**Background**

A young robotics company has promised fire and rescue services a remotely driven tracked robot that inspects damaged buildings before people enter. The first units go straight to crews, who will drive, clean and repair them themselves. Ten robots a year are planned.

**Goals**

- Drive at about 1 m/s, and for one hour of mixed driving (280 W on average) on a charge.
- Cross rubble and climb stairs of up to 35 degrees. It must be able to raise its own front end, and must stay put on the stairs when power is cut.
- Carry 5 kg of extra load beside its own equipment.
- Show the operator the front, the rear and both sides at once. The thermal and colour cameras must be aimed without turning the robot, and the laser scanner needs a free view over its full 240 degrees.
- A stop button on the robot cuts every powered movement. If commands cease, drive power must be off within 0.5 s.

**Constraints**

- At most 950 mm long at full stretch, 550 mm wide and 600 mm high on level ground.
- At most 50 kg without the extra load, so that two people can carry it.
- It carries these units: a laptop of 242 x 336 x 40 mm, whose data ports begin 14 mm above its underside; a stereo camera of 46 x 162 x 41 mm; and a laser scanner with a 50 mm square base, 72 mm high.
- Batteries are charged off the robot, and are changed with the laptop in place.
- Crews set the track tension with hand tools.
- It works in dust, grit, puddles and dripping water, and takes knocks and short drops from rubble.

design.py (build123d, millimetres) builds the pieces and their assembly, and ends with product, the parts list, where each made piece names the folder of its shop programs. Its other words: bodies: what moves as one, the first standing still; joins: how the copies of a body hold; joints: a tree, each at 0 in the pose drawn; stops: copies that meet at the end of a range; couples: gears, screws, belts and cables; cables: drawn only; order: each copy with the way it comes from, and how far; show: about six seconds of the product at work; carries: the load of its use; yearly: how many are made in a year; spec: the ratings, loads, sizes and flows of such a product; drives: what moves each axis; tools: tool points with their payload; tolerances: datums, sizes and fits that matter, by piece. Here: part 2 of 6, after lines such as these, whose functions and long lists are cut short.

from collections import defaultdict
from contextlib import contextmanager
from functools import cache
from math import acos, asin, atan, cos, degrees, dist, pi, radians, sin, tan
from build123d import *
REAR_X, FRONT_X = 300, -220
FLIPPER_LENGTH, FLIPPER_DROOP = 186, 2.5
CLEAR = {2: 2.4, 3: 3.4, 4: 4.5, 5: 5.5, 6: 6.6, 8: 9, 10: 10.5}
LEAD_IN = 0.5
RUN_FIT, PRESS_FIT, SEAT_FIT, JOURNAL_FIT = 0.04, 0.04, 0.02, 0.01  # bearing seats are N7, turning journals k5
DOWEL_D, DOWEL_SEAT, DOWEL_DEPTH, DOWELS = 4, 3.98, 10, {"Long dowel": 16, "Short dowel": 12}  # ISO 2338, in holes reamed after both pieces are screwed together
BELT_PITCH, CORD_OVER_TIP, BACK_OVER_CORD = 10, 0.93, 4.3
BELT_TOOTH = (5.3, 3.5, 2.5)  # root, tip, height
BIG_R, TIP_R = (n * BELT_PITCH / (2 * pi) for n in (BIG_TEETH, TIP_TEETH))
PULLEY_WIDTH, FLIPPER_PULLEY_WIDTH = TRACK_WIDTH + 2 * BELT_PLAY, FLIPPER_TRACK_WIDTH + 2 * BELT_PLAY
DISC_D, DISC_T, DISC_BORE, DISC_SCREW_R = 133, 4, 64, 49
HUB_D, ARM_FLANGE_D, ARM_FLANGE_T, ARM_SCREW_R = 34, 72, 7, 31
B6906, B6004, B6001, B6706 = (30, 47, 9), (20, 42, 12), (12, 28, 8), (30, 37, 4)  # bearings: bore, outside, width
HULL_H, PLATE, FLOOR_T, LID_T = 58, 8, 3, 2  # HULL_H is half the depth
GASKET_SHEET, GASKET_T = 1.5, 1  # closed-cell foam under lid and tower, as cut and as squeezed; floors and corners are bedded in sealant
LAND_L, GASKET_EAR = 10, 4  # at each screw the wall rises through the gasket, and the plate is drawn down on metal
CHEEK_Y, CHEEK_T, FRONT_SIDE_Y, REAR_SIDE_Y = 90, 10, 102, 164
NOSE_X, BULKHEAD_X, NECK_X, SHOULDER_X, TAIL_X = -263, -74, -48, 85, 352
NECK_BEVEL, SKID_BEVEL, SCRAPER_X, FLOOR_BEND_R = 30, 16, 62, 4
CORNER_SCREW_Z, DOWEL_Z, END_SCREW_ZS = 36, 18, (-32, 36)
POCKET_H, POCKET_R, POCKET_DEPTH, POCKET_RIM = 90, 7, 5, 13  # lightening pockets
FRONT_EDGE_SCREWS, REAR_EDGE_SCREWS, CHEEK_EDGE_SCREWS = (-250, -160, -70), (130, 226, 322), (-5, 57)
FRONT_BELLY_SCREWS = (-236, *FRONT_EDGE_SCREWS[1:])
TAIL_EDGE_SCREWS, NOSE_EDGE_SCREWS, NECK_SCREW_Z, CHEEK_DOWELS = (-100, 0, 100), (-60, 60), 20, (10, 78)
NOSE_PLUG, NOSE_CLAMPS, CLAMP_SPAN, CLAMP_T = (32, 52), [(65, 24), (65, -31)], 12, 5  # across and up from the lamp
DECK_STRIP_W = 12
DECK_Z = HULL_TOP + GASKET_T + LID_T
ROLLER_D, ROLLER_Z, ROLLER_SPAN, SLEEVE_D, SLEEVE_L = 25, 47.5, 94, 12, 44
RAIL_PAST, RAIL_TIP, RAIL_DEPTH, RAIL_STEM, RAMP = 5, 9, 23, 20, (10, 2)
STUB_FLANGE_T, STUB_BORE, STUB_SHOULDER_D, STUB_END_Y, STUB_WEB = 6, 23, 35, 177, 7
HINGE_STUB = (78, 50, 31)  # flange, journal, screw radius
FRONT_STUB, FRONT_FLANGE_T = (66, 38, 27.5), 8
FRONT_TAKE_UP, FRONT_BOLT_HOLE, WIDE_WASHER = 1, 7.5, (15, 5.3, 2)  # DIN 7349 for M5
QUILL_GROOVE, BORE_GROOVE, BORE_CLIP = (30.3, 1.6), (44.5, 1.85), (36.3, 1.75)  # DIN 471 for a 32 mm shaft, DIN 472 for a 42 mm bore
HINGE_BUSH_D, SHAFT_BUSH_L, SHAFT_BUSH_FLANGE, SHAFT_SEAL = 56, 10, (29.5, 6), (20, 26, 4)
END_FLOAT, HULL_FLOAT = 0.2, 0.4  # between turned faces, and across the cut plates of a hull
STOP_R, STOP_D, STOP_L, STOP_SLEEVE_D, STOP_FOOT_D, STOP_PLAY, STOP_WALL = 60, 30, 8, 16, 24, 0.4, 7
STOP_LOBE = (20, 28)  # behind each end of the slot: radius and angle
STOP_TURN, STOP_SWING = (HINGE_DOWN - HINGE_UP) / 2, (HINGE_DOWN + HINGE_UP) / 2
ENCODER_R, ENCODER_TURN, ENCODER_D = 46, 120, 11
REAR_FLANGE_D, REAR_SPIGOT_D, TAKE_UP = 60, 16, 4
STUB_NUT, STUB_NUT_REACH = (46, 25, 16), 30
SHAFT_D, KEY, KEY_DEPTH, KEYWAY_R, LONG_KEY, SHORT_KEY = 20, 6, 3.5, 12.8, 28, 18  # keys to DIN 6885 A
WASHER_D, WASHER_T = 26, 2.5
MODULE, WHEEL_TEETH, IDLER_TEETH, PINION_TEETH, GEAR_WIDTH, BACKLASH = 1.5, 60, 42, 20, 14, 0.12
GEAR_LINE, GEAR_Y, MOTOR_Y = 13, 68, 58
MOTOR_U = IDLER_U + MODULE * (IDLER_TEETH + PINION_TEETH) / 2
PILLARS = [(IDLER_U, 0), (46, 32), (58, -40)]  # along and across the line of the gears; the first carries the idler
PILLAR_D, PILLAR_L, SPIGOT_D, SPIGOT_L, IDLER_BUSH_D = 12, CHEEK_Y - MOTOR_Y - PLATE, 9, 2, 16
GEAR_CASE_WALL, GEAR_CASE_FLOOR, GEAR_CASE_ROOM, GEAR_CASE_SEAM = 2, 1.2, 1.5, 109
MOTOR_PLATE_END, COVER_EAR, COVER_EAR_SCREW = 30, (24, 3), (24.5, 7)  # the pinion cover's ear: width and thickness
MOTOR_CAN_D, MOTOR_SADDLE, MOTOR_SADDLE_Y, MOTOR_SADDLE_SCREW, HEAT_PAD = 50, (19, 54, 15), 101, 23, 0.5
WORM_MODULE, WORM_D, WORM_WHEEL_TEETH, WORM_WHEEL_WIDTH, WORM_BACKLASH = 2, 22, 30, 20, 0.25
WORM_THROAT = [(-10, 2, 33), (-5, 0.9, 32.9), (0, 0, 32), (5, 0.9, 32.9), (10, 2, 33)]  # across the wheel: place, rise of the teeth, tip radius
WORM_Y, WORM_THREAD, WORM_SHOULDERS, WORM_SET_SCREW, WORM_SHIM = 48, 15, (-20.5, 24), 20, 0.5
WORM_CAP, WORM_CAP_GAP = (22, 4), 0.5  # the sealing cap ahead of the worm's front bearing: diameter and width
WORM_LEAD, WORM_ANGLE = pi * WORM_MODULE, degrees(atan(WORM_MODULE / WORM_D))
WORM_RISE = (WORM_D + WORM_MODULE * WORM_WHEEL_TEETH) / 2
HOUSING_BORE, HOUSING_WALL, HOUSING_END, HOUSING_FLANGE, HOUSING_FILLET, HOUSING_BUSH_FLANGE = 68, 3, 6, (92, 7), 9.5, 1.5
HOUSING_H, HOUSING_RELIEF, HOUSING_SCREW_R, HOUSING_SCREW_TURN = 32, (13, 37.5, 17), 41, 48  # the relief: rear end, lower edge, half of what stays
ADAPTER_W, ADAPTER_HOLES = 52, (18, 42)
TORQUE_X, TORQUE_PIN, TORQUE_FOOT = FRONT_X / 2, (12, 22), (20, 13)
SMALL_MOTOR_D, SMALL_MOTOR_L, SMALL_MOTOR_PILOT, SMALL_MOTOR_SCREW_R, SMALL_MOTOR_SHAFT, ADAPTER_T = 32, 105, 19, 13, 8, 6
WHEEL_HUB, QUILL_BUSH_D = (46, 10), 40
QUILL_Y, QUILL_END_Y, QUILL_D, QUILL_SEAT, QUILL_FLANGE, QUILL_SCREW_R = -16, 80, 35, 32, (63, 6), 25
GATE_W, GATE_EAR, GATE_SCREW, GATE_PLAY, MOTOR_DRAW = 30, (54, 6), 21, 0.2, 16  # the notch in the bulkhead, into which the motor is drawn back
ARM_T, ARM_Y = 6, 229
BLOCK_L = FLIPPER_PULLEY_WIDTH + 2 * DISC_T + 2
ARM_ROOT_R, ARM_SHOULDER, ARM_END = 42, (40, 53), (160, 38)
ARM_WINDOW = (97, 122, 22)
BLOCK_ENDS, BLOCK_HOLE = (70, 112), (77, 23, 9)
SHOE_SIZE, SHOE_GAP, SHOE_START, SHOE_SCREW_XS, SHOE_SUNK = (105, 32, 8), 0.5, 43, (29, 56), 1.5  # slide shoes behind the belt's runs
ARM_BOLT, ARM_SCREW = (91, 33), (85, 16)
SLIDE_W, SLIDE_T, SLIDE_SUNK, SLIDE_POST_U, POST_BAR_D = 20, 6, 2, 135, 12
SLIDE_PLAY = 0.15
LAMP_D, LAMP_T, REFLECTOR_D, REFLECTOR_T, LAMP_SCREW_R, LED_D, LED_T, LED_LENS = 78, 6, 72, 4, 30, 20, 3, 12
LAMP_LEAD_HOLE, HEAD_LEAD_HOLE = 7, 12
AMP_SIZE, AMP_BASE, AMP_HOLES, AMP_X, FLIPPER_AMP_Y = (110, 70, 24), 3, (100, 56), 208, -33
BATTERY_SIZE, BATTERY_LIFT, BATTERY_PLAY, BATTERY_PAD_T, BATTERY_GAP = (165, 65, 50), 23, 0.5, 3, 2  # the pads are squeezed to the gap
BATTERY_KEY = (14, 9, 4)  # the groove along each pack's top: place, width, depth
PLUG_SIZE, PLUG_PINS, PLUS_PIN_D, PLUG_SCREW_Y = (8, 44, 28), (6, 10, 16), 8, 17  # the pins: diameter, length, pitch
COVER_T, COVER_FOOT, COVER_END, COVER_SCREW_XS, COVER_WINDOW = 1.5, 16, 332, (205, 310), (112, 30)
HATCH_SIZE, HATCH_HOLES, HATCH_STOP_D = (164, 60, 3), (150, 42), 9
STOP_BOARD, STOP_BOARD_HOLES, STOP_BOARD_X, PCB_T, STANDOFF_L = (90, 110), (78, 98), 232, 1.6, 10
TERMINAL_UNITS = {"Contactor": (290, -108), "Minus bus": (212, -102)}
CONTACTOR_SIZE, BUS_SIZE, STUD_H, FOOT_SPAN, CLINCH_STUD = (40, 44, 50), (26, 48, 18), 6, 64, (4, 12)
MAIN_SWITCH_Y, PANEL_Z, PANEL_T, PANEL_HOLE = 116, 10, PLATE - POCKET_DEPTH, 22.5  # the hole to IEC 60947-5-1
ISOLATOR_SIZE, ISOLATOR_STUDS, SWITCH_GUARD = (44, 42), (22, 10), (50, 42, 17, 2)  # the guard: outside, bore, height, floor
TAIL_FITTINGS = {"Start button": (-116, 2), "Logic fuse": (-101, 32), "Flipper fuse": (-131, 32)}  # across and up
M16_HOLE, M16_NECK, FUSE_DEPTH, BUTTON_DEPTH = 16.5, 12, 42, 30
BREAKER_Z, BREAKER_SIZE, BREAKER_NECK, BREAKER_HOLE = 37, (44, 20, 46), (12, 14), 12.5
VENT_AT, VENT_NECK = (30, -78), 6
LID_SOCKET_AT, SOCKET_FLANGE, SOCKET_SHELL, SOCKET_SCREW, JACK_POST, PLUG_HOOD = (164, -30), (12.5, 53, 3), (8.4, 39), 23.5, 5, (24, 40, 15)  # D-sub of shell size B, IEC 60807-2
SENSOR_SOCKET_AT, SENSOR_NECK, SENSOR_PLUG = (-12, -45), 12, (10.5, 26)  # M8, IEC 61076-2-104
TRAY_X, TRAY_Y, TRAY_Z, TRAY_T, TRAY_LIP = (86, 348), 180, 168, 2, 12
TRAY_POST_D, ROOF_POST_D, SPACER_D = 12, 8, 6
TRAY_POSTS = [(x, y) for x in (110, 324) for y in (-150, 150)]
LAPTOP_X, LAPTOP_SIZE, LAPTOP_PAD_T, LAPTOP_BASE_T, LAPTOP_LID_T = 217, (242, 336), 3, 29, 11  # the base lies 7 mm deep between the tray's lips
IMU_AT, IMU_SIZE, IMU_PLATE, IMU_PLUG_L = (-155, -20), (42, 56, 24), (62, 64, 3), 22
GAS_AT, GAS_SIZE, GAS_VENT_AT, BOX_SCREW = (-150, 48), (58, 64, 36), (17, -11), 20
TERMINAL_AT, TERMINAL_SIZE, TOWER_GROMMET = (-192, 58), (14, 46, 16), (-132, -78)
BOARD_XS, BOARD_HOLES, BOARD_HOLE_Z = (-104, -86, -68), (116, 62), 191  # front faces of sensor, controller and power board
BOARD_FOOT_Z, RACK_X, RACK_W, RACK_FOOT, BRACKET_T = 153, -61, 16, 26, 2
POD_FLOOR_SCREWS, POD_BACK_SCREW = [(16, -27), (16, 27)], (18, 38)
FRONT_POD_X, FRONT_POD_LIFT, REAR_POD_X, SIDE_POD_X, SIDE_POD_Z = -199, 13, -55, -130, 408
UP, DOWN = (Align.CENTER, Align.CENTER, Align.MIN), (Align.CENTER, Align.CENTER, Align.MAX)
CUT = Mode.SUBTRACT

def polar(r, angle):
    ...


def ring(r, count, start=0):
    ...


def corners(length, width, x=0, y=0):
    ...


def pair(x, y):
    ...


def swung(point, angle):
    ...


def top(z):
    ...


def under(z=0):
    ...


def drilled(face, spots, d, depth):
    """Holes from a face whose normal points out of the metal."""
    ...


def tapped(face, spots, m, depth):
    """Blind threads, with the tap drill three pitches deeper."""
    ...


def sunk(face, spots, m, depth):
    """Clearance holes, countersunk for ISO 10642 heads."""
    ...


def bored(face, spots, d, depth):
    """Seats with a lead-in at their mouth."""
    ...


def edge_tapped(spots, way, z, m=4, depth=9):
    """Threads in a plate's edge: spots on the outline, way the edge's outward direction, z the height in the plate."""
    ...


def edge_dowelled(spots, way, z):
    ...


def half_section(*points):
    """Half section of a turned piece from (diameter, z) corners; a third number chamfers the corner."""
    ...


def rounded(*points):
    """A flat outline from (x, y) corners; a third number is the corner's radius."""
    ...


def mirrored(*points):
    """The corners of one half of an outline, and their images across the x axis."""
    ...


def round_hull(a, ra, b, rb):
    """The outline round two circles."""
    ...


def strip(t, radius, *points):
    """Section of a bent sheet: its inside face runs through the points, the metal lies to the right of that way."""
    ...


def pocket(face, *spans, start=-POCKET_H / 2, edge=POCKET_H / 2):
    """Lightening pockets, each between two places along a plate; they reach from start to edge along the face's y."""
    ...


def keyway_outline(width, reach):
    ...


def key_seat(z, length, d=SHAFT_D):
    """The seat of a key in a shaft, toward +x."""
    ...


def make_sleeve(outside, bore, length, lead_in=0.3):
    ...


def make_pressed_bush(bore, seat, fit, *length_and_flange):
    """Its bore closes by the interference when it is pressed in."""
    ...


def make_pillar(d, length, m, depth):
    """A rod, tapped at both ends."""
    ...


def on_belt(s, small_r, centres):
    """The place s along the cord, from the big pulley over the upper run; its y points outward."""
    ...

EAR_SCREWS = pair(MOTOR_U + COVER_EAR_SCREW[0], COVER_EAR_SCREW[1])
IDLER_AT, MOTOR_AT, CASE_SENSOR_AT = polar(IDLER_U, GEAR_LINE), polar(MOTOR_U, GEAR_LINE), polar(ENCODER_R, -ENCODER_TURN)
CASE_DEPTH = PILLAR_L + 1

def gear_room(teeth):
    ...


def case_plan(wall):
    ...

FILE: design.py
def make_gear_case():
    """A greased case round the gears, clamped between motor plate and cheek; z = 0 is the motor plate's face. The floor's tongue shuts its front, and the pinion cover its rear."""
    ear, floor = swung(PILLARS[2], GEAR_LINE), top(GEAR_CASE_FLOOR)
    with BuildPart() as case:
        extrude(case_plan(GEAR_CASE_WALL), CASE_DEPTH + GEAR_CASE_WALL)
        with Locations(ear):
            Cylinder(PILLAR_D / 2 + GEAR_CASE_WALL + END_FLOAT, PILLAR_L, align=UP)
        with Locations(floor):
            Cylinder(WASHER_D / 2 + 2 * GEAR_CASE_WALL, 7, align=DOWN)
        extrude(floor * case_plan(0), CASE_DEPTH - GEAR_CASE_FLOOR, mode=CUT)
        with Locations((SHOULDER_X + PLATE + END_FLOAT, 0, PILLAR_L)):
            Box(4 * HULL_H, 4 * HULL_H, PLATE, align=(Align.MAX, Align.CENTER, Align.MIN), mode=CUT)
        drilled(floor, [(0, 0)], WASHER_D + 2 * GEAR_CASE_WALL, 7 - GEAR_CASE_FLOOR)
        drilled(floor, [IDLER_AT], IDLER_BUSH_D + 8, GEAR_CASE_FLOOR)
        drilled(floor, [MOTOR_AT], 2 * gear_room(PINION_TEETH) - 1, GEAR_CASE_FLOOR)
        drilled(top(PILLAR_L), [ear, swung(PILLARS[1], GEAR_LINE)], PILLAR_D + 2 * END_FLOAT, PILLAR_L)
        with Locations((*CASE_SENSOR_AT, PILLAR_L)):
            Box(ENCODER_D + 4, 3.2, 4.6, align=(Align.MAX, Align.CENTER, Align.MAX), mode=CUT)
        split(bisect_by=Plane.YZ.offset(GEAR_CASE_SEAM), keep=Keep.BOTTOM)
    return case.part


def make_pinion_cover():
    """The gear case's rear end. It is screwed to the motor plate and comes away with the motor, so that the pinion leaves its mesh sideways."""
    width, t = COVER_EAR
    with BuildPart() as cover:
        extrude(case_plan(GEAR_CASE_WALL), CASE_DEPTH + GEAR_CASE_WALL)
        extrude(Rot(0, 0, GEAR_LINE) * rounded(*mirrored((MOTOR_U, width / 2), (MOTOR_U + MOTOR_PLATE_END - 1, width / 2, 5))), t)
        extrude(case_plan(0), CASE_DEPTH, mode=CUT)
        drilled(top(t), [swung(spot, GEAR_LINE) for spot in EAR_SCREWS], CLEAR[3], t)
        split(bisect_by=Plane.YZ.offset(GEAR_CASE_SEAM + END_FLOAT), keep=Keep.TOP)
    return cover.part


SADDLE_BACK, SADDLE_SEAT_R = SHOULDER_X + PLATE - MOTOR_AT[0], MOTOR_CAN_D / 2 + HEAT_PAD


def make_motor_saddle():
    """On the far shoulder, about the motor's axis: it leads the motor's heat into the hull and steadies its tail."""
    depth, height, width = MOTOR_SADDLE
    with BuildPart() as saddle:
        with BuildSketch():
            add(rounded(*mirrored((SADDLE_BACK, height / 2), (SADDLE_BACK + depth, height / 2))))
            Circle(SADDLE_SEAT_R, mode=CUT)
        extrude(amount=width)
        edge_tapped(pair(SADDLE_BACK, MOTOR_SADDLE_SCREW), (-1, 0), width / 2, 4, 9.5)
    return saddle.part


def make_heat_pad():
    depth, height, width = MOTOR_SADDLE
    with BuildPart() as pad:
        with BuildSketch():
            Circle(SADDLE_SEAT_R)
            Circle(SADDLE_SEAT_R - HEAT_PAD, mode=CUT)
            with Locations((SADDLE_BACK, 0)):
                Rectangle(depth, height, align=(Align.MIN, Align.CENTER), mode=Mode.INTERSECT)
        extrude(amount=width)
    return pad.part


# ======== Flipper drive

WORM_COLLAR, WORM_ROOT, WORM_TIP = 16.8, WORM_D - 2.5 * WORM_MODULE, WORM_D + 2 * WORM_MODULE
WORM_ENDS = (WORM_SHOULDERS[0] - B6001[2], WORM_SHOULDERS[1] + B6001[2])
WORM_GROOVE_FLOOR = WORM_LEAD / 2 - 2.5 * WORM_MODULE * tan(radians(20))
WORM_JOURNAL, SMALL_SHAFT_L = B6001[0] + JOURNAL_FIT, 21
WHEEL_BACK, WHEEL_L = -WORM_WHEEL_WIDTH / 2 - WHEEL_HUB[1], WORM_WHEEL_WIDTH + WHEEL_HUB[1]


def make_worm():
    """A right-hand worm of one start; the motor's shaft enters its rear journal."""
    (a, b), (front, rear) = WORM_ENDS, WORM_SHOULDERS
    flank = (WORM_TIP - WORM_ROOT + 1) / 2 * tan(radians(20))
    groove = half_section((WORM_ROOT, -WORM_GROOVE_FLOOR / 2), (WORM_TIP + 1, -WORM_GROOVE_FLOOR / 2 - flank), (WORM_TIP + 1, WORM_GROOVE_FLOOR / 2 + flank), (WORM_ROOT, WORM_GROOVE_FLOOR / 2))
    turn = Solid.sweep(groove, Edge.make_helix(WORM_LEAD, WORM_LEAD, WORM_D / 2), is_frenet=True)
    with BuildPart() as worm:
        revolve(half_section((0, a), (WORM_JOURNAL, a, LEAD_IN), (WORM_JOURNAL, front), (WORM_COLLAR, front), (WORM_COLLAR, -WORM_THREAD), (WORM_TIP, -WORM_THREAD, 1), (WORM_TIP, WORM_THREAD, 1),
                             (WORM_COLLAR, WORM_THREAD), (WORM_COLLAR, rear), (WORM_JOURNAL, rear), (WORM_JOURNAL, b, LEAD_IN), (0, b)), Axis.Z)
        for k in range(-3, 3):
            add(Pos(0, 0, k * WORM_LEAD) * turn, mode=CUT)
        drilled(top(b), [(0, 0)], SMALL_MOTOR_SHAFT, SMALL_SHAFT_L - ADAPTER_T + 2)
        drilled(Plane((0, WORM_COLLAR / 2, WORM_SET_SCREW), z_dir=(0, 1, 0)), [(0, 0)], 5, WORM_COLLAR / 2)
    return worm.part


def make_worm_wheel():
    """A throated wheel, which wraps the worm and touches it along lines: by DIN 3996, 355 MPa at 48 N m and 415 MPa where the limiter lets go; CuSn12Ni bears 520."""
    # Its hobbed flanks are drawn through five sections
    pitch_r, angle = WORM_MODULE * WORM_WHEEL_TEETH / 2, radians(20)
    involute = lambda a: tan(a) - a

    def teeth(z, rise, tip):
        root, twist, edges = pitch_r - 1.25 * WORM_MODULE + rise, FLIPPER_DROOP + degrees(z * tan(radians(WORM_ANGLE)) / pitch_r), []
        half = lambda r: degrees((WORM_LEAD / 2 - WORM_BACKLASH + 2 * rise * tan(angle)) / (2 * pitch_r) + involute(angle) - involute(acos(min(pitch_r * cos(angle) / r, 1))))
        at = lambda r, side, k: (*polar(r, twist + 360 * k / WORM_WHEEL_TEETH + side * half(r)), z)
        for k in range(WORM_WHEEL_TEETH):
            flank = lambda side: [at(r, side, k) for r in (root, (root + tip) / 2, tip)][::-side]
            edges += [Edge.make_three_point_arc(*flank(-1)), Edge.make_line(at(tip, -1, k), at(tip, 1, k)), Edge.make_three_point_arc(*flank(1)), Edge.make_line(at(root, 1, k), at(root, -1, k + 1))]
        return Face(Wire(edges))

    with BuildPart() as wheel:
        loft([teeth(*row) for row in WORM_THROAT], ruled=True)
        with Locations((0, 0, -WORM_WHEEL_WIDTH / 2)):
            Cylinder(WHEEL_HUB[0] / 2, WHEEL_HUB[1], align=DOWN)
        bored(under(WHEEL_BACK), [(0, 0)], QUILL_SEAT, WHEEL_L)
        extrude(top(WHEEL_BACK) * keyway_outline(KEY, KEYWAY_R + (QUILL_SEAT - SHAFT_D) / 2), WHEEL_L, mode=CUT)
    return wheel.part


QUILL_L, QUILL_SHOULDER = QUILL_END_Y - QUILL_Y, WORM_Y + WHEEL_BACK - QUILL_Y
QUILL_CLIP, QUILL_KEY = QUILL_SHOULDER + WHEEL_L, (QUILL_SHOULDER + WHEEL_L / 2, LONG_KEY)
QUILL_SCREWS = ring(QUILL_SCREW_R, 6, 30)


def make_quill():
    """Leads the worm wheel's torque out of the greased box to the torque limiter. It turns on the flipper shaft only while that slips."""
    (flange, t), (groove, width), d, seat = QUILL_FLANGE, QUILL_GROOVE, QUILL_D - RUN_FIT, QUILL_SEAT - RUN_FIT
    with BuildPart() as quill:
        revolve(half_section((SHAFT_D, 0, LEAD_IN), (flange, 0, LEAD_IN), (flange, t, LEAD_IN), (d, t), (d, QUILL_SHOULDER, 0.3), (seat, QUILL_SHOULDER), (seat, QUILL_CLIP), (groove, QUILL_CLIP),
                             (groove, QUILL_CLIP + width), (seat, QUILL_CLIP + width), (seat, QUILL_L, 1), (SHAFT_D, QUILL_L, LEAD_IN)), Axis.Z)
        key_seat(*QUILL_KEY, QUILL_SEAT)
        drilled(top(t), QUILL_SCREWS, CLEAR[5], t)
    return quill.part


# The worm box rides on quill and shaft in two bushes of its own, so the belts' tension does not touch its mesh; its cover reaches to a pin on the side plate, which takes the torque.
# Worm and motor lie above the shaft, and the box keeps 21 mm off the belly, which rubble dents.
HOUSING_R = HOUSING_BORE / 2 + HOUSING_WALL
HOUSING_FLOOR = WHEEL_BACK - END_FLOAT - HOUSING_BUSH_FLANGE
HOUSING_BACK, HOUSING_TOP = HOUSING_FLOOR - HOUSING_END, QUILL_END_Y - WORM_Y + END_FLOAT + HOUSING_BUSH_FLANGE
HOUSING_FRONT, HOUSING_REAR = WORM_ENDS[0] - WORM_CAP_GAP - WORM_CAP[1], WORM_ENDS[1] + WORM_SHIM
HOUSING_SCREWS = [p for turn in (HOUSING_SCREW_TURN, 180 - HOUSING_SCREW_TURN) for p in pair(*polar(HOUSING_SCREW_R, turn))]
HOUSING_DOWELS = [polar(HOUSING_SCREW_R, turn) for turn in (0, -90)]
ADAPTER_SCREWS = corners(*ADAPTER_HOLES)
WORM_SEAT = B6001[1] + SEAT_FIT  # the outer rings slide, and a shim takes out their play


def housing_outline(r, boss=True):
    """Round the wheel, and flat toward nose and belly; the worm's boss lies toward -y, which is up."""
    roof = -WORM_RISE - HOUSING_H / 2
    with BuildSketch(mode=Mode.PRIVATE) as outline:
        Circle(r)
        if r > HOUSING_R:
            with Locations((-HOUSING_R, HOUSING_R)):
                Rectangle(3 * r, 3 * r, align=(Align.MIN, Align.MAX), mode=Mode.INTERSECT)
        if boss:
            add(rounded((HOUSING_FRONT, 0), (HOUSING_REAR, 0), (HOUSING_REAR, roof), (HOUSING_FRONT, roof)))
            fillet([v for v in outline.vertices() if 1 < -v.Y < WORM_RISE and v.X > 1 - HOUSING_R], HOUSING_FILLET)
    return outline.sketch


def housing_relief():
    end, edge, _ = HOUSING_RELIEF
    return rounded((HOUSING_FRONT - 12, -edge), (end, -edge, 6.5), (end, -WORM_RISE - HOUSING_H), (HOUSING_FRONT - 12, -WORM_RISE - HOUSING_H))


def make_worm_housing():
    """Drawn about the flipper shaft; z = 0 is the worm's plane. Through the cap's seat an anvil backs the front bearing's inner ring while the worm is pressed in."""
    flange_d, flange_t = HOUSING_FLANGE
    front, rear = (Plane((x, -WORM_RISE, 0), x_dir=(0, 1, 0), z_dir=(way, 0, 0)) for x, way in ((HOUSING_FRONT, -1), (HOUSING_REAR, 1)))
    with BuildPart() as housing:
        extrude(top(HOUSING_BACK) * housing_outline(HOUSING_R), HOUSING_TOP - HOUSING_BACK)
        extrude(top(HOUSING_TOP - flange_t) * housing_outline(flange_d / 2), flange_t)
        extrude(top(HOUSING_BACK) * housing_relief(), -HOUSING_BACK - HOUSING_RELIEF[2], mode=CUT)
        drilled(top(HOUSING_TOP), [(0, 0)], HOUSING_BORE, HOUSING_TOP - HOUSING_FLOOR)
        drilled(top(HOUSING_FLOOR), [(0, 0)], QUILL_BUSH_D, HOUSING_END)
        bored(rear, [(0, 0)], WORM_SEAT, HOUSING_REAR - WORM_ENDS[0])
        bored(front, [(0, 0)], WORM_CAP[0], WORM_ENDS[0] - HOUSING_FRONT)
        tapped(rear, ADAPTER_SCREWS, 4, 8)
        drilled(top(0), [(WORM_SET_SCREW, -WORM_RISE)], 8, -HOUSING_BACK)
        tapped(top(HOUSING_TOP), HOUSING_SCREWS, 4, flange_t)
        drilled(top(HOUSING_TOP), HOUSING_DOWELS, DOWEL_SEAT, flange_t)
    return housing.part


def make_worm_cap():
    """A steel cup in rubber, open toward the bearing; it has a shaft seal's oversize, to DIN 3760."""
    (d, width), grip, wall = WORM_CAP, 0.2, 1.2
    return make_turned((0, 0), (d + grip, 0, 0.3), (d + grip, width, LEAD_IN), (d - 2 * wall, width), (d - 2 * wall, wall), (0, wall))


def torque_slot():
    with BuildSketch(mode=Mode.PRIVATE) as slot:
        with Locations((TORQUE_X - FRONT_X, 0)):
            SlotCenterToCenter(2 * FRONT_TAKE_UP + 1, TORQUE_PIN[0] + END_FLOAT)
    return slot.sketch


def make_worm_cover():
    with BuildPart() as cover:
        with BuildSketch():
            add(housing_outline(HOUSING_FLANGE[0] / 2, boss=False))
            add(round_hull((0, 0), 20, (TORQUE_X - FRONT_X, 0), TORQUE_PIN[0] + 1))
            add(torque_slot(), mode=CUT)
        extrude(amount=HOUSING_END)
        bored(under(), [(0, 0)], STUB_BORE, HOUSING_END)
        drilled(top(HOUSING_END), HOUSING_SCREWS, CLEAR[4], HOUSING_END)
        drilled(top(HOUSING_END), HOUSING_DOWELS, DOWEL_SEAT, HOUSING_END)
    return cover.part


def make_housing_bush():
    return make_pressed_bush(SHAFT_D + RUN_FIT, STUB_BORE, PRESS_FIT, HOUSING_END, STUB_BORE + 6, HOUSING_BUSH_FLANGE)


def make_quill_bush():
    return make_pressed_bush(QUILL_D, QUILL_BUSH_D, 2 * PRESS_FIT, HOUSING_END, WHEEL_HUB[0], HOUSING_BUSH_FLANGE)


def make_torque_pin():
    (d, length), (foot_d, foot_t) = TORQUE_PIN, TORQUE_FOOT
    with BuildPart() as pin:
        revolve(half_section((CLEAR[6], 0), (foot_d, 0, LEAD_IN), (foot_d, foot_t, 3), (d, foot_t), (d, length, LEAD_IN), (CLEAR[6], length)), Axis.Z)
    return pin.part


def make_motor_adapter():
    with BuildPart() as adapter:
        with BuildSketch():
            RectangleRounded(HOUSING_H, ADAPTER_W, 3)
        extrude(amount=ADAPTER_T)
        bored(top(ADAPTER_T), [(0, 0)], SMALL_MOTOR_PILOT, ADAPTER_T)
        drilled(top(ADAPTER_T), ADAPTER_SCREWS, CLEAR[4], ADAPTER_T)
        sunk(under(), ring(SMALL_MOTOR_SCREW_R, 4, 45), 3, ADAPTER_T)
    return adapter.part


# ======== Flipper arms

def arm_fixings():
    return pair(*ARM_BOLT), pair(*ARM_SCREW)


def make_arm_plate(outer=True):
    """The outer plate reaches over the hub; the inner one ends short of the root pulley."""
    start, end, half = ARM_WINDOW
    bolts, screws = arm_fixings()
    with BuildPart() as plate:
        with BuildSketch() as outline:
            add(rounded(*mirrored((*ARM_END, 8), (*ARM_SHOULDER, 30), polar(ARM_ROOT_R, 106))))
            if outer:
                Circle(ARM_ROOT_R)
            else:
                Rectangle(2 * BLOCK_ENDS[0], DISC_D, mode=CUT)
                fillet(outline.vertices().group_by(Axis.X)[0], 5)
            with Locations(((start + end) / 2, 0)):
                RectangleRounded(end - start, 2 * half, 7, mode=CUT)
            with Locations((SLIDE_POST_U, 0)):
                SlotCenterToCenter(2 * TAKE_UP, CLEAR[6], mode=CUT)
        extrude(amount=ARM_T)
        with Locations((start + 10, 0, ARM_T)):
            Box(FLIPPER_LENGTH, SLIDE_W + 2 * SLIDE_PLAY, SLIDE_SUNK, align=(Align.MIN, Align.CENTER, Align.MAX), mode=CUT)
        drilled(top(ARM_T), bolts, CLEAR[6], ARM_T)
        drilled(top(ARM_T), screws, CLEAR[4], ARM_T)
        if outer:
            bored(top(ARM_T), [(0, 0)], SHAFT_D, ARM_T)
            drilled(top(ARM_T), ring(ARM_SCREW_R, 4), CLEAR[5], ARM_T)
    return plate.part


def make_inner_arm_plate():
    return make_arm_plate(outer=False)


SHOE_SEAT = on_belt(SHOE_START, TIP_R, FLIPPER_LENGTH) * Pos(0, -CORD_OVER_TIP - BELT_TOOTH[2] - SHOE_GAP - SHOE_SIZE[2])
SHOE_SCREWS = [(x, 0) for x in SHOE_SCREW_XS]
SHOE_FACE = Plane((0, 0, 0), x_dir=(1, 0, 0), z_dir=(0, 1, 0))


def block_edge(u):
    """The block's flanks follow the belt's runs, and are the shoes' seats."""
    start, way = SHOE_SEAT.position, Plane(SHOE_SEAT).x_dir
    return u, start.Y + (u - start.X) * way.Y / way.X


def make_arm_block():
    (root, tip), (start, _, half) = BLOCK_ENDS, ARM_WINDOW
    bolts, screws = arm_fixings()
    with BuildPart() as block:
        extrude(rounded(*mirrored((*block_edge(root), 3), (*block_edge(tip), 3), (tip, half, 2), (start, half, 7))), BLOCK_L)
        for face in (under(), top(BLOCK_L)):
            tapped(face, bolts, 6, 12)
            tapped(face, screws, 4, 11)
        for run in (0, 180):
            tapped(Pos(0, 0, BLOCK_L / 2) * Rot(run, 0, 0) * SHOE_SEAT * Location(SHOE_FACE), SHOE_SCREWS, 4, 11)
        edge_tapped([(start, 0)], (1, 0), BLOCK_L / 2, 5, 18)
        drilled(top(BLOCK_L), pair(*BLOCK_HOLE[:2]), BLOCK_HOLE[2], BLOCK_L)
    return block.part


def make_shoe():
    # Bears the belt's run on a step's edge; the screws' heads lie under its face
    (length, width, t), (ramp, drop) = SHOE_SIZE, RAMP
    with BuildPart() as shoe:
        extrude(rounded((0, 0, 1), (length, 0, 1), (length, t - drop, 1), (length - ramp, t, 20), (ramp, t, 20), (0, t - drop, 1)), width / 2, both=True)
        drilled(SHOE_FACE.offset(t), SHOE_SCREWS, CLEAR[4], t)
        with Locations(SHOE_FACE.offset(t)), Locations(*SHOE_SCREWS):
            Cone(2, 4.48 + SHOE_SUNK, 2.48 + SHOE_SUNK, align=DOWN, mode=CUT)
    return shoe.part


def make_slide():
    span = FLIPPER_LENGTH - SLIDE_POST_U
    with BuildPart() as slide:
        with BuildSketch():
            with Locations((span / 2, 0)):
                SlotCenterToCenter(span, SLIDE_W)
        extrude(amount=SLIDE_T)
        drilled(top(SLIDE_T), [(0, 0), (span, 0)], CLEAR[6], SLIDE_T)
    return slide.part


TIP_AXLE_L = BLOCK_L + 2 * (ARM_T - SLIDE_SUNK)
TIP_SPACER_L = (TIP_AXLE_L - FLIPPER_PULLEY_WIDTH - END_FLOAT) / 2 - DISC_T


def make_slide_post():
    return make_pillar(POST_BAR_D, BLOCK_L, 6, 12)


def make_tip_axle():
    return make_pillar(B6001[0], TIP_AXLE_L, 6, 12)


def make_tip_spacer():
    return make_sleeve(B6001[0] + 4, B6001[0] + 0.1, TIP_SPACER_L)


# ======== Hulls. Side plates are drawn in x and height about the axle line, z outward.

FRONT_ROLLERS = pair(FRONT_X / 2, ROLLER_Z)
REAR_ROLLERS = corners(ROLLER_SPAN, 2 * ROLLER_Z, REAR_X / 2)
NOSE_MID, BULKHEAD_MID, SHOULDER_MID, TAIL_MID = NOSE_X + PLATE / 2, BULKHEAD_X + PLATE / 2, SHOULDER_X + PLATE / 2, TAIL_X - PLATE / 2
BULKHEAD_SCREWS, FRONT_DOWELS = pair(BULKHEAD_MID, CORNER_SCREW_Z), pair(NOSE_MID, DOWEL_Z) + pair(BULKHEAD_MID, DOWEL_Z)
SHOULDER_SCREWS, SHOULDER_DOWELS, TAIL_DOWELS = pair(SHOULDER_MID, CORNER_SCREW_Z), pair(SHOULDER_MID, DOWEL_Z), pair(TAIL_MID, DOWEL_Z)
AMP_SCREWS = corners(*AMP_HOLES)
CHEEK_OUT, REAR_OUT, FRONT_OUT = CHEEK_Y + CHEEK_T, REAR_SIDE_Y + PLATE, FRONT_SIDE_Y + PLATE
SHOULDER_Y = (CHEEK_OUT + REAR_SIDE_Y) / 2
FRONT_SIDE_SCREWS, FRONT_BELLY_SIDES = ([p for x in xs for p in pair(x, FRONT_SIDE_Y + PLATE / 2)] for xs in (FRONT_EDGE_SCREWS, FRONT_BELLY_SCREWS))
NOSE_SCREWS, TAIL_SCREWS = [(NOSE_MID, y) for y in NOSE_EDGE_SCREWS], [(TAIL_MID, y) for y in TAIL_EDGE_SCREWS]
FRONT_LID_SCREWS = FRONT_SIDE_SCREWS + NOSE_SCREWS
FRONT_FLOOR_SCREWS = FRONT_BELLY_SIDES + [(BULKHEAD_MID, y) for y in NOSE_EDGE_SCREWS]
CHEEK_SCREWS, FLOOR_DOWELS = ([p for x in xs for p in pair(x, CHEEK_Y + CHEEK_T / 2)] for xs in (CHEEK_EDGE_SCREWS, CHEEK_DOWELS))
REAR_SIDE_SCREWS, SHOULDER_EDGE_SCREWS = [p for x in REAR_EDGE_SCREWS for p in pair(x, REAR_SIDE_Y + PLATE / 2)], pair(SHOULDER_MID, SHOULDER_Y)
REAR_WALL_SCREWS = REAR_SIDE_SCREWS + SHOULDER_EDGE_SCREWS
REAR_LID_SCREWS = CHEEK_SCREWS + REAR_WALL_SCREWS + TAIL_SCREWS
STRIP_SCREWS = CHEEK_SCREWS[2:]


def shifted(spots, at):
    return [(x + at[0], y + at[1]) for x, y in spots]

FRONT_STUB_BOLTS = shifted(ring(FRONT_STUB[2], 4, 45), (FRONT_X, 0))


def lid_edge(xs, t=PLATE, up=1):
    """The lands on a wall's upper edge, each with its thread; up is the way of that edge along y."""
    with Locations(*[(x, up * HULL_H) for x in xs]):
        Box(LAND_L, 2 * GASKET_T, t, align=UP)
    edge_tapped([(x, up * (HULL_H + GASKET_T)) for x in xs], (0, up), t / 2)


def floor_edge(xs, t=PLATE, up=1):
    edge_tapped([(x, -up * HULL_H) for x in xs], (0, -up), t / 2)


def end_screws(x, up):
    """Through a side plate into the nose or the tail."""
    return [(x, up * z) for z in END_SCREW_ZS]


def make_front_side(up=1):
    """Its lower front corner is bevelled to lie within the belt's back, and a lobe backs each end of the stop's slot; up is the way of its upper edge along y."""
    swing, (lobe_r, lobe_turn) = STOP_SWING - degrees((STOP_PLAY - 0.05) / STOP_R), STOP_LOBE
    lobe_at = STOP_R + STOP_D / 2 + STOP_PLAY + STOP_WALL - lobe_r
    with BuildPart() as side:
        with BuildSketch():
            add(rounded((0, up * HULL_H), (NOSE_X, up * HULL_H), (NOSE_X, up * (SKID_BEVEL - HULL_H)), (NOSE_X + SKID_BEVEL, -up * HULL_H, FLOOR_BEND_R + 2), (0, -up * HULL_H)))
            for way in (-1, 1):
                add(round_hull((0, 0), HULL_H, polar(lobe_at, way * lobe_turn), lobe_r))
            SlotArc(Edge.make_circle(lobe_at, start_angle=-lobe_turn, end_angle=lobe_turn), 2 * lobe_r)
            SlotArc(Edge.make_circle(STOP_R, start_angle=-swing, end_angle=swing), STOP_D + 2 * STOP_PLAY, mode=CUT)
            with Locations((FRONT_X, 0)):
                SlotCenterToCenter(2 * FRONT_TAKE_UP, FRONT_STUB[1], mode=CUT)
        extrude(amount=PLATE)
        bored(under(), [(0, 0)], HINGE_BUSH_D, PLATE)
        drilled(top(PLATE), FRONT_STUB_BOLTS, FRONT_BOLT_HOLE, PLATE)
        drilled(top(PLATE), FRONT_ROLLERS + [(TORQUE_X, 0)], 6, PLATE)
        drilled(top(PLATE), end_screws(NOSE_MID, up) + BULKHEAD_SCREWS, CLEAR[4], PLATE)
        drilled(top(PLATE), FRONT_DOWELS, DOWEL_SEAT, PLATE)
        lid_edge(FRONT_EDGE_SCREWS, up=up)
        floor_edge(FRONT_BELLY_SCREWS, up=up)
        pocket(under(), (FRONT_X + FRONT_STUB[0] / 2 + 3, TORQUE_X - 8), (TORQUE_X + 8, BULKHEAD_X - 3))
    return side.part


def make_right_front_side():
    return make_front_side(-1)


def cross_wall(half, bottom=-HULL_H, screw_zs=(-CORNER_SCREW_Z, CORNER_SCREW_Z)):
    """A plate between two side plates, drawn across and up; the corner screws and dowels enter its ends."""
    extrude(rounded((-half, bottom), (half, bottom), (half, HULL_H), (-half, HULL_H)), PLATE)
    for way in (-1, 1):
        edge_tapped([(way * half, z) for z in screw_zs], (way, 0), PLATE / 2)
        edge_dowelled(pair(way * half, DOWEL_Z), (way, 0), PLATE / 2)


LAMP_SCREWS = ring(LAMP_SCREW_R, 3)
CLAMP_SCREWS = [p for at in NOSE_CLAMPS for p in shifted(ring(CLAMP_SPAN / 2, 2, -45), at)]
NOSE_PLUGS = [(d * NOSE_PLUG[0], NOSE_PLUG[1]) for d in (-1, 1)]
FRONT_JACKS = [(d * (FRONT_SIDE_Y - FRONT_FLANGE_T / 2), 0) for d in (-1, 1)]


def make_nose_plate():
    """It ends above the floor's skid. Its pocket gives room to the worm box."""
    bottom = SKID_BEVEL - HULL_H
    with BuildPart() as nose:
        cross_wall(FRONT_SIDE_Y, bottom, END_SCREW_ZS)
        lid_edge(NOSE_EDGE_SCREWS)
        drilled(top(PLATE), CLAMP_SCREWS + FRONT_JACKS, CLEAR[4], PLATE)
        drilled(top(PLATE), LAMP_SCREWS + NOSE_PLUGS, 3, PLATE)
        drilled(top(PLATE), [(0, 0)], LAMP_LEAD_HOLE, PLATE)
        pocket(under(), (POCKET_RIM - FRONT_SIDE_Y, 1 - WORM_Y - HOUSING_BACK), edge=-bottom - PLATE)
    return nose.part


GATE_TOP, GATE_SCREWS = HULL_H - WORM_RISE, ring(GATE_SCREW, 2)


def gate_outline(play=0):
    """About the flipper motor's axis."""
    length, depth = GATE_EAR
    with BuildSketch(mode=Mode.PRIVATE) as outline:
        Circle(GATE_W / 2 - play)
        Rectangle(GATE_W - 2 * play, GATE_TOP, align=(Align.CENTER, Align.MIN))
        with Locations((0, GATE_TOP)):
            Rectangle(length - 2 * play, depth, align=(Align.CENTER, Align.MAX))
    return outline.sketch


def make_bulkhead():
    """It carries the flipper amplifier. With the gate out, the flipper motor draws back into its notch and lifts out."""
    left, right = (FLIPPER_AMP_Y + d * AMP_HOLES[0] / 2 for d in (-1, 1))
    with BuildPart() as bulkhead:
        cross_wall(FRONT_SIDE_Y)
        floor_edge(NOSE_EDGE_SCREWS)
        extrude(Pos(WORM_Y, WORM_RISE) * gate_outline(), PLATE, mode=CUT)
        edge_tapped(shifted(GATE_SCREWS, (WORM_Y, HULL_H - GATE_EAR[1])), (0, 1), PLATE / 2, 3, 7)
        drilled(top(PLATE), shifted(AMP_SCREWS, (FLIPPER_AMP_Y, 0)), 4, PLATE)
        pocket(top(PLATE), (left + 5, right - 5))
        pocket(top(PLATE), (right + 5, FRONT_SIDE_Y - POCKET_RIM), edge=WORM_RISE - GATE_W / 2 - 6)
    return bulkhead.part


def make_gate():
    # Shuts the bulkhead's notch, bedded in sealant, and carries the gasket across it
    with BuildPart() as gate:
        extrude(gate_outline(GATE_PLAY), PLATE)
        sunk(Plane((0, GATE_TOP, PLATE / 2), x_dir=(1, 0, 0), z_dir=(0, 1, 0)), GATE_SCREWS, 3, GATE_EAR[1])
    return gate.part


SADDLE_SCREWS = shifted(pair(0, MOTOR_SADDLE_SCREW), (MOTOR_SADDLE_Y + MOTOR_SADDLE[2] / 2 - SHOULDER_Y, MOTOR_AT[1]))


def make_shoulder(up=1):
    """Drawn outward; the right one carries the upper motor's saddle, and the left one the lower. up is the way of its upper edge along y."""
    half = (REAR_SIDE_Y - CHEEK_OUT) / 2
    with BuildPart() as shoulder:
        cross_wall(half)
        pocket(top(PLATE), (MOTOR_SADDLE_Y + MOTOR_SADDLE[2] + 2 - SHOULDER_Y, half - POCKET_RIM))
        lid_edge([0], up=up)
        floor_edge([0], up=up)
        sunk(under(), [(x, -y) for x, y in SADDLE_SCREWS], 4, PLATE)
    return shoulder.part


def make_left_shoulder():
    return make_shoulder(-1)


REAR_JACKS = [(d * (REAR_SIDE_Y - STUB_NUT[2] / 2), 0) for d in (-1, 1)]
BATTERY_YS = [d * (BATTERY_SIZE[1] + BATTERY_PLAY) / 2 for d in (-1, 1)]
BAY_HALF, BAY_MID = BATTERY_SIZE[1] + 2 * BATTERY_PLAY, BATTERY_LIFT + BATTERY_SIZE[2] / 2 - HULL_H
HATCH_SCREWS = corners(*HATCH_HOLES)


def make_tail_plate():
    """The packs slide in through its opening; a tooth for each runs in its groove, and bars one that is upside down or end for end."""
    bottom, beside, (key_x, key_w, key_h) = SKID_BEVEL - HULL_H, HATCH_SIZE[0] / 2, BATTERY_KEY
    with BuildPart() as tail:
        cross_wall(REAR_SIDE_Y, bottom, END_SCREW_ZS)
        lid_edge(TAIL_EDGE_SCREWS)
        with BuildSketch():
            with Locations((0, BAY_MID)):
                RectangleRounded(2 * BAY_HALF, BATTERY_SIZE[2] + 2 * BATTERY_PLAY, 1)
            with Locations(*[(y + key_x, BAY_MID + BATTERY_SIZE[2] / 2) for y in BATTERY_YS]):
                RectangleRounded(key_w - 2 * BATTERY_PLAY, 2 * (key_h - BATTERY_PLAY), 1, mode=CUT)
        extrude(amount=PLATE, mode=CUT)
        drilled(top(PLATE), shifted(HATCH_SCREWS, (0, BAY_MID)), 4, PLATE)
        drilled(top(PLATE), REAR_JACKS, CLEAR[5], PLATE)
        drilled(top(PLATE), [(MAIN_SWITCH_Y, PANEL_Z)], PANEL_HOLE, PLATE)
        drilled(top(PLATE), [(0, BREAKER_Z)], BREAKER_HOLE, PLATE)
        drilled(top(PLATE), TAIL_FITTINGS.values(), M16_HOLE, PLATE)
        pocket(under(), (POCKET_RIM - REAR_SIDE_Y, -beside), (beside, REAR_SIDE_Y - POCKET_RIM), edge=-bottom - PLATE)
    return tail.part


def make_rear_side(up=1):
    """Its lower corner is bevelled to lie within the belt's back; up is the way of its upper edge along y."""
    with BuildPart() as side:
        with BuildSketch():
            add(rounded((SHOULDER_X, up * HULL_H), (SHOULDER_X, -up * HULL_H), (TAIL_X - SKID_BEVEL, -up * HULL_H, FLOOR_BEND_R + 2), (TAIL_X, up * (SKID_BEVEL - HULL_H)), (TAIL_X, up * HULL_H)))
            with Locations((REAR_X, 0)):
                SlotCenterToCenter(2 * TAKE_UP, REAR_SPIGOT_D + 0.4, mode=CUT)
        extrude(amount=PLATE)
        drilled(top(PLATE), REAR_ROLLERS, 6, PLATE)
        drilled(top(PLATE), shifted(AMP_SCREWS, (AMP_X, 0)), 4, PLATE)
        drilled(top(PLATE), SHOULDER_SCREWS + end_screws(TAIL_MID, up), CLEAR[4], PLATE)
        drilled(top(PLATE), SHOULDER_DOWELS + TAIL_DOWELS, DOWEL_SEAT, PLATE)
        lid_edge(REAR_EDGE_SCREWS, up=up)
        floor_edge(REAR_EDGE_SCREWS, up=up)
        (first, _), _, (second, _), _ = REAR_ROLLERS
        pocket(top(PLATE), (first + 8, AMP_X - AMP_HOLES[0] / 2 - 5), (AMP_X - AMP_HOLES[0] / 2 + 5, second - 8), (second + 8, AMP_X + AMP_HOLES[0] / 2 - 5))
    return side.part


def make_right_rear_side():
    return make_rear_side(-1)


def make_cheek(up=1):
    """Side of the rear hull's neck, and the gear case's outer wall. Its seat on the floor is milled, so that both hinge bores stand at one height; up is the way of its upper edge along y."""
    pillars, rear = [swung(p, GEAR_LINE) for p in PILLARS], SHOULDER_X + PLATE
    with BuildPart() as cheek:
        extrude(rounded((rear, up * HULL_H), (NECK_X, up * HULL_H), (NECK_X, up * (NECK_BEVEL - HULL_H), FLOOR_BEND_R + 2), (NECK_X + NECK_BEVEL, -up * HULL_H, FLOOR_BEND_R + 2), (rear, -up * HULL_H)), CHEEK_T)
        bored(under(), [(0, 0)], HINGE_STUB[1], CHEEK_T)
        drilled(top(CHEEK_T), ring(HINGE_STUB[2], 4, 45) + pillars, 5, CHEEK_T)
        bored(under(), [(x, -y) for x, y in pillars], SPIGOT_D, SPIGOT_L)
        drilled(top(CHEEK_T), [polar(STOP_R, up * STOP_TURN)], 10, CHEEK_T)
        drilled(top(CHEEK_T), SHOULDER_SCREWS, CLEAR[4], CHEEK_T)
        drilled(top(CHEEK_T), SHOULDER_DOWELS, DOWEL_SEAT, CHEEK_T)
        edge_dowelled([(x, -up * HULL_H) for x in CHEEK_DOWELS], (0, -up), CHEEK_T / 2)
        if up < 0:
            drilled(top(CHEEK_T), [polar(ENCODER_R, up * ENCODER_TURN)], 8, CHEEK_T)
        lid_edge(CHEEK_EDGE_SCREWS, CHEEK_T, up)
        floor_edge(CHEEK_EDGE_SCREWS, CHEEK_T, up)
        edge_tapped([(NECK_X, up * NECK_SCREW_Z)], (-1, 0), CHEEK_T / 2)
    return cheek.part


def make_right_cheek():
    return make_cheek(-1)


def rear_plan(front, inset=0, step=SHOULDER_X, end=TAIL_X):
    """Outline of the rear hull seen from above."""
    return rounded(*mirrored((front, CHEEK_OUT - inset), (step + inset, CHEEK_OUT - inset, 1), (step + inset, REAR_OUT - inset, 2), (end - inset, REAR_OUT - inset, *[2] * (end == TAIL_X))))


COVER_FRONT, COVER_H = TAIL_X - BATTERY_SIZE[0] - PLUG_SIZE[0], BATTERY_LIFT + BATTERY_SIZE[2] + BATTERY_GAP
COVER_EDGE = BAY_HALF + COVER_T + COVER_FOOT
COVER_SCREWS = [p for x in COVER_SCREW_XS for p in pair(x, COVER_EDGE - 6)]
FOOT_SCREWS = pair(0, FOOT_SPAN / 2)
FLOOR_STUDS = COVER_SCREWS + [p for at in TERMINAL_UNITS.values() for p in shifted([(y, x) for x, y in FOOT_SCREWS], at)]
NECK_PROFILE = [(NECK_X, 2 * HULL_H), (NECK_X, NECK_BEVEL), (NECK_X + NECK_BEVEL, 0), (0, 0)]
TAIL_PROFILE = [(REAR_X, 0), (TAIL_X - SKID_BEVEL, 0), (TAIL_X, SKID_BEVEL)]
NOSE_PROFILE = [(NOSE_X, SKID_BEVEL), (NOSE_X + SKID_BEVEL, 0), (FRONT_X, 0)]


def make_rear_floor():
    """Its tongue is bent up to close the neck, and its tail to a skid; z = 0 is the hull's inside. Ahead of the shoulders it reaches to 3 mm from the front lugs, and scrapes stones off them."""
    with BuildPart() as floor:
        extrude(rear_plan(0, step=SCRAPER_X, end=REAR_X), -FLOOR_T)
        extrude(Plane.XZ * strip(FLOOR_T, FLOOR_BEND_R, *NECK_PROFILE), CHEEK_OUT, both=True)
        extrude(Plane.XZ * strip(FLOOR_T, FLOOR_BEND_R, *TAIL_PROFILE), REAR_OUT, both=True)
        drilled(top(0), CHEEK_SCREWS + REAR_WALL_SCREWS, CLEAR[4], FLOOR_T)
        drilled(top(0), FLOOR_DOWELS, DOWEL_SEAT, FLOOR_T)
        drilled(top(0), FLOOR_STUDS, CLINCH_STUD[0], FLOOR_T)
        drilled(Plane.YZ.offset(NECK_X), [(y, HULL_H + NECK_SCREW_Z) for y in (-CHEEK_Y - CHEEK_T / 2, CHEEK_Y + CHEEK_T / 2)], CLEAR[4], FLOOR_T)
    return floor.part


SOCKET_SCREWS = pair(0, SOCKET_SCREW)


def make_rear_lid():
    """No lead passes through it: they end in two sockets, which are undone from above."""
    with BuildPart() as lid:
        with BuildSketch():
            add(rear_plan(NECK_X - FLOOR_T))
            with Locations(LID_SOCKET_AT):
                RectangleRounded(SOCKET_SHELL[0] + 1, SOCKET_SHELL[1] + 1, 2, mode=CUT)
        extrude(amount=LID_T)
        drilled(top(LID_T), REAR_LID_SCREWS + TRAY_POSTS, CLEAR[4], LID_T)
        drilled(top(LID_T), shifted(SOCKET_SCREWS, LID_SOCKET_AT), 3.2, LID_T)
        drilled(top(LID_T), [SENSOR_SOCKET_AT], 8.2, LID_T)
        drilled(top(LID_T), [VENT_AT], M16_HOLE, LID_T)
    return lid.part


def make_deck_strip():
    """Across the root of the neck, where it stiffens the lid."""
    with BuildPart() as bar:
        with BuildSketch():
            with Locations((STRIP_SCREWS[0][0], 0)):
                RectangleRounded(DECK_STRIP_W, 2 * CHEEK_OUT, 1)
        extrude(amount=LID_T)
        drilled(top(LID_T), STRIP_SCREWS, CLEAR[4], LID_T)
    return bar.part


def make_gasket(outline, opening, *rows):
    """Each row is some of the walls' lands: their places and their size. An ear leads the strip round each."""
    with BuildPart() as gasket:
        with BuildSketch():
            add(outline)
            add(opening, mode=CUT)
            for spots, (length, width) in rows:
                with Locations(*spots):
                    RectangleRounded(length + 2 * GASKET_EAR, width + 2 * GASKET_EAR, 2)
                    Rectangle(length, width, mode=CUT)
            add(outline, mode=Mode.INTERSECT)
        extrude(amount=GASKET_SHEET)
    return gasket.part


def make_rear_gasket():
    return make_gasket(rear_plan(NECK_X - FLOOR_T), rear_plan(NECK_X + 4, CHEEK_T), (CHEEK_SCREWS, (LAND_L, CHEEK_T)), (REAR_SIDE_SCREWS, (LAND_L, PLATE)), (SHOULDER_EDGE_SCREWS + TAIL_SCREWS, (PLATE, LAND_L)))


def front_plan(inset=0):
    return rounded(*mirrored((NOSE_X + inset, FRONT_OUT - inset, 2), (BULKHEAD_X + PLATE - inset, FRONT_OUT - inset, 2)))


def make_front_floor():
    """Its nose is bent up to a skid, which a step's edge passes on the belts' back; z = 0 is the hull's inside."""
    with BuildPart() as floor:
        extrude(rounded(*mirrored((FRONT_X, FRONT_OUT), (BULKHEAD_X + PLATE, FRONT_OUT, 2))), -FLOOR_T)
        extrude(Plane.XZ * strip(FLOOR_T, FLOOR_BEND_R, *NOSE_PROFILE), FRONT_OUT, both=True)
        drilled(top(0), FRONT_FLOOR_SCREWS, CLEAR[4], FLOOR_T)
    return floor.part


def make_front_gasket():
    return make_gasket(front_plan(), front_plan(PLATE), (FRONT_SIDE_SCREWS, (LAND_L, PLATE)), (NOSE_SCREWS, (PLATE, LAND_L)))


def make_lamp_body():
    floor = LAMP_T - LED_T
    with BuildPart() as body:
        revolve(half_section((LAMP_LEAD_HOLE, 0), (LAMP_D, 0, LEAD_IN), (LAMP_D, LAMP_T, 1), (LED_D + 0.5, LAMP_T), (LED_D + 0.5, floor), (LAMP_LEAD_HOLE, floor)), Axis.Z)
        drilled(top(LAMP_T), LAMP_SCREWS, CLEAR[3], LAMP_T)
    return body.part


def make_reflector():
    hole = LED_LENS + 0.4
    with BuildPart() as reflector:
        revolve(half_section((hole, 0), (REFLECTOR_D, 0), (REFLECTOR_D, REFLECTOR_T, 1), (50, REFLECTOR_T), (26, 1.5), (hole, 1.5)), Axis.Z)
        sunk(top(REFLECTOR_T), LAMP_SCREWS, 3, REFLECTOR_T)
    return reflector.part


CLINCH_HOLE = 4.2  # for M3 clinch standoffs
COVER_R, COVER_LIP_W, COVER_LIP_END = 2, 120, 10
COVER_START = COVER_FRONT + 6


def hat_profile(half, foot, height):
    """Inside of a hat section whose feet lie at the height foot."""
    return [(COVER_EDGE, foot), (half, foot), (half, height), (-half, height), (-half, foot), (-COVER_EDGE, foot)]


SHELF_PROFILE, COVER_PROFILE = hat_profile(BAY_HALF - COVER_T - BATTERY_PLAY, 0, BATTERY_LIFT - COVER_T), hat_profile(BAY_HALF, COVER_T, COVER_H)
COVER_LIP_PROFILE = [(COVER_END, COVER_H), (COVER_FRONT, COVER_H), (COVER_FRONT, COVER_LIP_END)]
PLUG_SCREWS = [(d * PLUG_SCREW_Y, 0) for d in (-1, 1)]


def make_battery_shelf():
    # Keeps the packs 23 mm off the belly, which rubble dents
    with BuildPart() as shelf:
        extrude(Plane.YZ.offset(COVER_START) * strip(COVER_T, COVER_R, *SHELF_PROFILE), COVER_END - COVER_START)
        drilled(top(COVER_T), COVER_SCREWS, CLEAR[4], COVER_T)
    return shelf.part


def make_battery_cover():
    # The tunnel that the packs slide into; its front wall carries their plugs and shields them from the motors, and its roof the stop board
    with BuildPart() as cover:
        extrude(Plane.YZ.offset(COVER_START) * strip(COVER_T, COVER_R, *COVER_PROFILE), COVER_END - COVER_START)
        extrude(Plane.XZ * strip(COVER_T, COVER_R, *COVER_LIP_PROFILE), COVER_LIP_W / 2, both=True)
        drilled(top(2 * COVER_T), COVER_SCREWS, CLEAR[4], COVER_T)
        drilled(top(COVER_H + COVER_T), corners(*STOP_BOARD_HOLES, STOP_BOARD_X), CLINCH_HOLE, COVER_T)
        with BuildSketch(Plane.XZ):
            with Locations(((COVER_START + COVER_END) / 2, BAY_MID + HULL_H)):
                RectangleRounded(*COVER_WINDOW, 6)
        extrude(amount=COVER_EDGE, both=True, mode=CUT)
        for y in BATTERY_YS:
            wall = Plane.YZ.offset(COVER_FRONT) * Pos(y, BAY_MID + HULL_H)
            drilled(wall, PLUG_SCREWS, CLEAR[3], COVER_T)
            with BuildSketch(wall):
                SlotCenterToCenter(PLUG_PINS[2], 2 * PLUG_PINS[0], rotation=90)
            extrude(amount=-COVER_T, mode=CUT)
    return cover.part


def make_hatch(t=HATCH_SIZE[2], hole=CLEAR[4]):
    # Four screws open it, with laptop and lid in place
    with BuildPart() as hatch:
        add(make_pad(*HATCH_SIZE[:2], t))
        drilled(top(t), HATCH_SCREWS, hole, t)
    return hatch.part


def make_hatch_pad():
    """Seals the hatch, and holds the packs on their plugs."""
    return make_hatch(BATTERY_PAD_T, HATCH_STOP_D)


def make_hatch_stop():
    # In the pad, round each screw: the hatch is drawn down on metal
    with BuildPart() as stop:
        Cylinder(HATCH_STOP_D / 2, BATTERY_GAP, align=UP)
        drilled(top(BATTERY_GAP), [(0, 0)], CLEAR[4], BATTERY_GAP)
    return stop.part


def make_switch_guard():
    # A cup that stands higher than the main switch's knob
    outside, bore, height, floor = SWITCH_GUARD
    with BuildPart() as guard:
        revolve(half_section((PANEL_HOLE, 0), (outside, 0, LEAD_IN), (outside, height, 1.5), (bore, height, LEAD_IN), (bore, floor), (PANEL_HOLE, floor)), Axis.Z)
    return guard.part


def make_pad(length, width, t):
    with BuildPart() as pad:
        with BuildSketch():
            RectangleRounded(length, width, 4)
        extrude(amount=t)
    return pad.part


def make_battery_pad():
    return make_pad(COVER_END - COVER_START - 12, 2 * BAY_HALF - 8, BATTERY_PAD_T)


# ======== Laptop deck

TRAY_PROFILE = [(-TRAY_Y + TRAY_T, TRAY_LIP), (-TRAY_Y + TRAY_T, TRAY_T), (TRAY_Y - TRAY_T, TRAY_T), (TRAY_Y - TRAY_T, TRAY_LIP)]
SHEET_R = 2
TRAY_WINDOW = (80, 78)


def make_tray():
    with BuildPart() as tray:
        extrude(Plane.YZ.offset(TRAY_X[0]) * strip(TRAY_T, SHEET_R, *TRAY_PROFILE), TRAY_X[1] - TRAY_X[0])
        drilled(top(TRAY_T), TRAY_POSTS, CLEAR[4], TRAY_T)
        with BuildSketch():
            with Locations((LAPTOP_X, 0)), GridLocations(TRAY_WINDOW[0] + 20, TRAY_WINDOW[1] + 20, 2, 3):
                RectangleRounded(*TRAY_WINDOW, 12)
        extrude(amount=TRAY_T, mode=CUT)
    return tray.part


def make_tray_post():
    return make_pillar(TRAY_POST_D, TRAY_Z - DECK_Z, 4, 10)


def make_laptop_pad():
    with BuildPart() as pad:
        add(make_pad(LAPTOP_SIZE[0] - 4, LAPTOP_SIZE[1] - 4, LAPTOP_PAD_T))
        drilled(top(LAPTOP_PAD_T), shifted(TRAY_POSTS, (-LAPTOP_X, 0)), 12, LAPTOP_PAD_T)
    return pad.part


# ======== Tower

IMU_SCREWS = [(-IMU_SIZE[0] / 2 - 5, 0), (IMU_SIZE[0] / 2 + 5, 0)]
BOX_SCREWS = pair(0, BOX_SCREW)
TERMINAL_SCREWS = pair(0, TERMINAL_SIZE[1] / 2 - 4)
RACK_YS = (-BOARD_HOLES[0] / 2, BOARD_HOLES[0] / 2)
RACK_SCREW_X = 16
FRONT_POD_SCREWS = [(FRONT_POD_X - x, y) for x, y in POD_FLOOR_SCREWS]
TOWER_THREADS = shifted(IMU_SCREWS, IMU_AT) + shifted(TERMINAL_SCREWS, TERMINAL_AT) + FRONT_POD_SCREWS + [(RACK_X - RACK_SCREW_X, y) for y in RACK_YS]
